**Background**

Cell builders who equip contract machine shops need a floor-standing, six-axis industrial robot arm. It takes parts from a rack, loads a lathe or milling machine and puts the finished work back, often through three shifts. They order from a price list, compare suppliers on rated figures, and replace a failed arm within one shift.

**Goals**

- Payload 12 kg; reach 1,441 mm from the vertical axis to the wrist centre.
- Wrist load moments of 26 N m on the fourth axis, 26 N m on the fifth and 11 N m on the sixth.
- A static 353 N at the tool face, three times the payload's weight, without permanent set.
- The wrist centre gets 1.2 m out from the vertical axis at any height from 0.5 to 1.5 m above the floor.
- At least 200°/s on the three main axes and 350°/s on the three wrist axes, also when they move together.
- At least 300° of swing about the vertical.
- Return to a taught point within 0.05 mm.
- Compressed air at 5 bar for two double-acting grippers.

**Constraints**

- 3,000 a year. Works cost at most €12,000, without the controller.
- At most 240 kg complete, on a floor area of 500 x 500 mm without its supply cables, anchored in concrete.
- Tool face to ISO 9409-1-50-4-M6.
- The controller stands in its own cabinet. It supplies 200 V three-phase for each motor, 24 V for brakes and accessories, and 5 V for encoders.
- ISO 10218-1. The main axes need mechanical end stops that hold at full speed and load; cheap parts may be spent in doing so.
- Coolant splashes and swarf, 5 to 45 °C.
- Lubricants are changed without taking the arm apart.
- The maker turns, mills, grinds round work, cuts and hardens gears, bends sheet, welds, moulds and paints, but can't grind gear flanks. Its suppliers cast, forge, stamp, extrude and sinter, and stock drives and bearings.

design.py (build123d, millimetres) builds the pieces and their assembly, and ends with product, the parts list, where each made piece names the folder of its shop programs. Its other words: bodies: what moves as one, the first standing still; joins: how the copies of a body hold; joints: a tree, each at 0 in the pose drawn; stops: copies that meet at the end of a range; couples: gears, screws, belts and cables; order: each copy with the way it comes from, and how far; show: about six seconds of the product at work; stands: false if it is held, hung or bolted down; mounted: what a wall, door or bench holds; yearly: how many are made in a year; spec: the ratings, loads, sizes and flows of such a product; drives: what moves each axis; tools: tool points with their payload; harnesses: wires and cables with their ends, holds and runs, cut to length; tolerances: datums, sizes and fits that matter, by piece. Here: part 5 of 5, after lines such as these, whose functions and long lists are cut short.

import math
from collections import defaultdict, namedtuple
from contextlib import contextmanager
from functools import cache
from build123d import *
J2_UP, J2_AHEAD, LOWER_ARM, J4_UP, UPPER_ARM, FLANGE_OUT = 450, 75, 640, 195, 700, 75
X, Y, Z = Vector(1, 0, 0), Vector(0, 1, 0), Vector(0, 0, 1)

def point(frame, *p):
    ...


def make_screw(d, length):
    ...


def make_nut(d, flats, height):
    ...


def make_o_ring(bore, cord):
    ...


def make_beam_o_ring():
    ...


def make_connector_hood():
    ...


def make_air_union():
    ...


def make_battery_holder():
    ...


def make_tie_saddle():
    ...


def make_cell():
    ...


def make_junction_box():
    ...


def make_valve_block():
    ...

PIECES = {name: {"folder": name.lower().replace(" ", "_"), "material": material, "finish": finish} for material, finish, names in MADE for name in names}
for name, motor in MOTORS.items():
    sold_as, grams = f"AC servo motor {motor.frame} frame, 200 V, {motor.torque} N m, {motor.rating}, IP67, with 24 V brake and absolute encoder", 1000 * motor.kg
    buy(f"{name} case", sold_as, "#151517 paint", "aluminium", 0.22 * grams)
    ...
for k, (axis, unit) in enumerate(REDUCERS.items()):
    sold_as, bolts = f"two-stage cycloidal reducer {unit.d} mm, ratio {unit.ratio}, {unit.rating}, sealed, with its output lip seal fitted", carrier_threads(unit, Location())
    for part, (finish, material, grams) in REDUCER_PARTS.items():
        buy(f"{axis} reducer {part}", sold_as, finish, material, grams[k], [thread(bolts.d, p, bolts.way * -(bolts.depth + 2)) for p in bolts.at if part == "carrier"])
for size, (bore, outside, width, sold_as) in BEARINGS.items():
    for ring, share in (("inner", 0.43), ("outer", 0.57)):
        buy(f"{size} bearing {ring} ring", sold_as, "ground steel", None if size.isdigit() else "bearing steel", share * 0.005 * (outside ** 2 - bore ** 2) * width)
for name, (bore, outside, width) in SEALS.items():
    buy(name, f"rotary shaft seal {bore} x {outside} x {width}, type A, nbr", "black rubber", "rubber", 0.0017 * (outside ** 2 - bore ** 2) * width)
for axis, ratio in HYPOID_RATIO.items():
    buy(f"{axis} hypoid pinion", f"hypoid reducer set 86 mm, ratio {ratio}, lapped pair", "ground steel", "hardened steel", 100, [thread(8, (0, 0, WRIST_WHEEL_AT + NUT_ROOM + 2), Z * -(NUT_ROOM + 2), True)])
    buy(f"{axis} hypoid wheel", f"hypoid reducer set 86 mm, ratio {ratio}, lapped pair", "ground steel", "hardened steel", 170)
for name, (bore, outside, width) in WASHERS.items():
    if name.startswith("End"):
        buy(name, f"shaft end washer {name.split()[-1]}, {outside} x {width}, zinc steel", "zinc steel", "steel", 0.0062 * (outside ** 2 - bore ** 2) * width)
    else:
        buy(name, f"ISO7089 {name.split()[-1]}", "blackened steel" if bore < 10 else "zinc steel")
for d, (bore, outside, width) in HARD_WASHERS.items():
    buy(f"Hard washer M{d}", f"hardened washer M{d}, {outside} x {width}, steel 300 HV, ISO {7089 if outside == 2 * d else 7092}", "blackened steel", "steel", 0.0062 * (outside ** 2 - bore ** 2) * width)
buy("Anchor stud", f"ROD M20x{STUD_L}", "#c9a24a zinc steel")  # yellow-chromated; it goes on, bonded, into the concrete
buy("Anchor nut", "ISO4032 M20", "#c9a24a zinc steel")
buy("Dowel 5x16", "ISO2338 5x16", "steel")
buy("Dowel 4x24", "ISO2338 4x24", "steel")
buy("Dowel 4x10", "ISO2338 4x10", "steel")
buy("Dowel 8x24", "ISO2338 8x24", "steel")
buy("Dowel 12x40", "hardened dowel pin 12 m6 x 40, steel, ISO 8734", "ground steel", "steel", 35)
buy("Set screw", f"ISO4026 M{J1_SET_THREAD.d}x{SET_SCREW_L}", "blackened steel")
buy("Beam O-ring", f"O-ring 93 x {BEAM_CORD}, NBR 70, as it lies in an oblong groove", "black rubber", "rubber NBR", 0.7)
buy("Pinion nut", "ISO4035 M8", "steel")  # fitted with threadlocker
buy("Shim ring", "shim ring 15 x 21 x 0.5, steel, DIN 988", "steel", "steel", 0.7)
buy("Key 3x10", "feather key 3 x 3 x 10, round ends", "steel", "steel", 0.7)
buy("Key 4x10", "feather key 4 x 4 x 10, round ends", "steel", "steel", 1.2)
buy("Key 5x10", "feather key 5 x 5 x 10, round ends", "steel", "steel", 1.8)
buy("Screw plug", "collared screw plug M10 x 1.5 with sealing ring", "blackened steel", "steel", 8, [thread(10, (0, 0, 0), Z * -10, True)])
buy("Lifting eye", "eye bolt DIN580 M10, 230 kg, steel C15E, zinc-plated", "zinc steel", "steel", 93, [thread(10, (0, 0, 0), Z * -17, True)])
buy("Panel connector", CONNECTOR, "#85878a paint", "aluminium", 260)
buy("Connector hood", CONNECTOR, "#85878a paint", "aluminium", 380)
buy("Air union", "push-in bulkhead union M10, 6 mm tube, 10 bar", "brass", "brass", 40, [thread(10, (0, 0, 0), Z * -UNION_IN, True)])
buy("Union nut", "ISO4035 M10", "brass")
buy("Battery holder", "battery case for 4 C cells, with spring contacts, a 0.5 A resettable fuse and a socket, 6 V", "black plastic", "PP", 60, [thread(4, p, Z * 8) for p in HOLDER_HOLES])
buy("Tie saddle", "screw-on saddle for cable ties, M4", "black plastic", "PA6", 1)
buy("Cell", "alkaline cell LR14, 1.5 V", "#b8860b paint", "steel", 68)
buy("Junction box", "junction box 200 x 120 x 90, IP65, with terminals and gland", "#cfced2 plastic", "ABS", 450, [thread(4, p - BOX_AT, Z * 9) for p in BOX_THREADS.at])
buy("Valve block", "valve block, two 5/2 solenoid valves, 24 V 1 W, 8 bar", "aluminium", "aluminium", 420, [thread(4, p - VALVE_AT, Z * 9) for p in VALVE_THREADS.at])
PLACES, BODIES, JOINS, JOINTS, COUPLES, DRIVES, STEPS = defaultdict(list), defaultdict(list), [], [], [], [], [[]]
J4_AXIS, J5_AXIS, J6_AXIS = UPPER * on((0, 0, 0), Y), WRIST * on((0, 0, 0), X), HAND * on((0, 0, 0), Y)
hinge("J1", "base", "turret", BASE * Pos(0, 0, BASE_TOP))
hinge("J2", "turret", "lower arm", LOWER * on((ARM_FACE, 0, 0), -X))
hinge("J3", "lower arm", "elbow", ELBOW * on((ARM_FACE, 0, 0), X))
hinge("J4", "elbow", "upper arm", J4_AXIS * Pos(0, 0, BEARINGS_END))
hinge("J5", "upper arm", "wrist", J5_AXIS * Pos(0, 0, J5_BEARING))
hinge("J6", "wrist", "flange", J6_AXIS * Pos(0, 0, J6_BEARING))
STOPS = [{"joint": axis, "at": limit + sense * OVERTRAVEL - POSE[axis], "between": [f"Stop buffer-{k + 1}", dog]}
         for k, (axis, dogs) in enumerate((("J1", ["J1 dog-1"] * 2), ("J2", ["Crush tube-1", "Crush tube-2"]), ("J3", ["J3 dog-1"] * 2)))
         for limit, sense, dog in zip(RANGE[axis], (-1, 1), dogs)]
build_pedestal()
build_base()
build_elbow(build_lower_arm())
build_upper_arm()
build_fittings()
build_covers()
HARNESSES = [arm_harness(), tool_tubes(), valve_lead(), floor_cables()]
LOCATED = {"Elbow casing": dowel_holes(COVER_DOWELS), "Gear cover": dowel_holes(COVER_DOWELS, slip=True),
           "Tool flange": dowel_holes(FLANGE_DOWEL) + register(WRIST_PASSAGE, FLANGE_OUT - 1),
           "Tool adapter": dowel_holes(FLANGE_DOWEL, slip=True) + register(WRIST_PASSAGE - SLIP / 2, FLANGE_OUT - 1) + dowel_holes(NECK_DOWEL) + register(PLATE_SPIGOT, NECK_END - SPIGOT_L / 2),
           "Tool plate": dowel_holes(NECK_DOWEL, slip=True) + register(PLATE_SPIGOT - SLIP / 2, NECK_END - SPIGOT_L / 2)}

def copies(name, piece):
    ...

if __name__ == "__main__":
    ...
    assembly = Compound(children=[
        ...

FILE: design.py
        *copies("Connector hood", make_connector_hood()),  # Connector hood
        *copies("Air union", make_air_union()),  # Air union
        *copies("Union nut", make_nut(10, 16, 5)),  # Union nut
        *copies("Battery holder", make_battery_holder()),  # Battery holder
        *copies("Tie saddle", make_tie_saddle()),  # Tie saddle
        *copies("Cell", make_cell()),  # Cell
        *copies("Junction box", make_junction_box()),  # Junction box
        *copies("Valve block", make_valve_block()),  # Valve block
        *copies("O-ring 12x2", make_o_ring(12, 2)),  # O-ring 12x2
        *copies("O-ring 43x2", make_o_ring(43, 2)),  # O-ring 43x2
        *copies("O-ring 72x2", make_o_ring(72, 2)),  # O-ring 72x2
        *copies("O-ring 82x2", make_o_ring(82, 2)),  # O-ring 82x2
        *copies("O-ring 83x2", make_o_ring(83, 2)),  # O-ring 83x2
        *copies("O-ring 87x1", make_o_ring(87, 1)),  # O-ring 87x1
        *copies("O-ring 113x2", make_o_ring(113, 2)),  # O-ring 113x2
        *copies("O-ring 114x2", make_o_ring(114, 2)),  # O-ring 114x2
        *copies("O-ring 116x2", make_o_ring(116, 2)),  # O-ring 116x2
        *copies("O-ring 156x2", make_o_ring(156, 2)),  # O-ring 156x2
        *copies("O-ring 204x2", make_o_ring(204, 2)),  # O-ring 204x2
        *copies("Beam O-ring", make_beam_o_ring()),  # Beam O-ring
        *copies("Screw M3x8", make_screw(3, 8)),  # Screw M3x8
        *copies("Screw M3x10", make_screw(3, 10)),  # Screw M3x10
        *copies("Screw M3x25", make_screw(3, 25)),  # Screw M3x25
        *copies("Screw M4x8", make_screw(4, 8)),  # Screw M4x8
        *copies("Screw M4x10", make_screw(4, 10)),  # Screw M4x10
        *copies("Screw M4x12", make_screw(4, 12)),  # Screw M4x12
        *copies("Screw M4x16", make_screw(4, 16)),  # Screw M4x16
        *copies("Screw M5x8", make_screw(5, 8)),  # Screw M5x8
        *copies("Screw M5x10", make_screw(5, 10)),  # Screw M5x10
        *copies("Screw M5x12", make_screw(5, 12)),  # Screw M5x12
        *copies("Screw M5x16", make_screw(5, 16)),  # Screw M5x16
        *copies("Screw M5x20", make_screw(5, 20)),  # Screw M5x20
        *copies("Screw M5x25", make_screw(5, 25)),  # Screw M5x25
        *copies("Screw M5x30", make_screw(5, 30)),  # Screw M5x30
        *copies("Screw M6x8", make_screw(6, 8)),  # Screw M6x8
        *copies("Screw M6x12", make_screw(6, 12)),  # Screw M6x12
        *copies("Screw M6x16", make_screw(6, 16)),  # Screw M6x16
        *copies("Screw M6x20", make_screw(6, 20)),  # Screw M6x20
        *copies("Screw M6x25", make_screw(6, 25)),  # Screw M6x25
        *copies("Screw M6x30", make_screw(6, 30)),  # Screw M6x30
        *copies("Screw M6x40", make_screw(6, 40)),  # Screw M6x40
        *copies("Screw M6x45", make_screw(6, 45)),  # Screw M6x45
        *copies("Screw M6x50", make_screw(6, 50)),  # Screw M6x50
        *copies("Screw M8x25", make_screw(8, 25)),  # Screw M8x25
        *copies("Screw M8x30", make_screw(8, 30)),  # Screw M8x30
        *copies("Screw M8x35", make_screw(8, 35)),  # Screw M8x35
        *copies("Screw M10x30", make_screw(10, 30)),  # Screw M10x30
        *copies("Screw M10x35", make_screw(10, 35)),  # Screw M10x35
        *copies("Screw M10x40", make_screw(10, 40)),  # Screw M10x40
        *copies("Screw M12x40", make_screw(12, 40)),  # Screw M12x40
        *copies("Screw M16x40", make_screw(16, 40)),  # Screw M16x40
    ])

product = {
    "name": "Six-axis industrial robot, 12 kg, 1441 mm reach, on a pedestal",
    "yearly": 3000,
    "pieces": PIECES, "bodies": BODIES, "joins": JOINS, "joints": JOINTS, "stops": STOPS, "couples": COUPLES, "drives": DRIVES, "harnesses": HARNESSES, "order": STEPS[0],
    "tools": [{"on": "Tool flange-1", "at": point(J6_AXIS, 0, 0, FLANGE_OUT), "payload_kg": 12.5}],
    "tolerances": {piece: {"features": features} for piece, features in LOCATED.items()},
    "stands": False,
    "mounted": ["Floor plate-1", *(f"Anchor stud-{k + 1}" for k in range(4))],
    "show": [{"move": {"J1": 55, "J2": 62, "J3": 48, "J5": 14, "J6": -120}, "seconds": 1.3},
             {"move": {"J1": 40, "J2": 20, "J3": 35, "J5": -15, "J6": -120}, "seconds": 0.9},
             {"move": {"J1": -120, "J2": 25, "J3": 35, "J4": 40, "J5": 10, "J6": 0}, "seconds": 1.4},
             {"move": {"J1": -95, "J2": 65, "J3": 85, "J4": -30, "J5": 65, "J6": 180}, "seconds": 1.2},
             {"move": {"J1": 0, "J2": 0, "J3": 0, "J4": 0, "J5": 0, "J6": 0}, "seconds": 1.5}],
    "spec": {"grams": 211000, "volts": 200, "mates": [["Tool plate-1", "PCD 50"]],
             "loads": [{"on": "Tool plate-1", "newtons": 353, "way": -Z}, *({"joint": j, "newton_metres": moment} for j, moment in (("J4", 26), ("J5", 26), ("J6", 11)))]}}
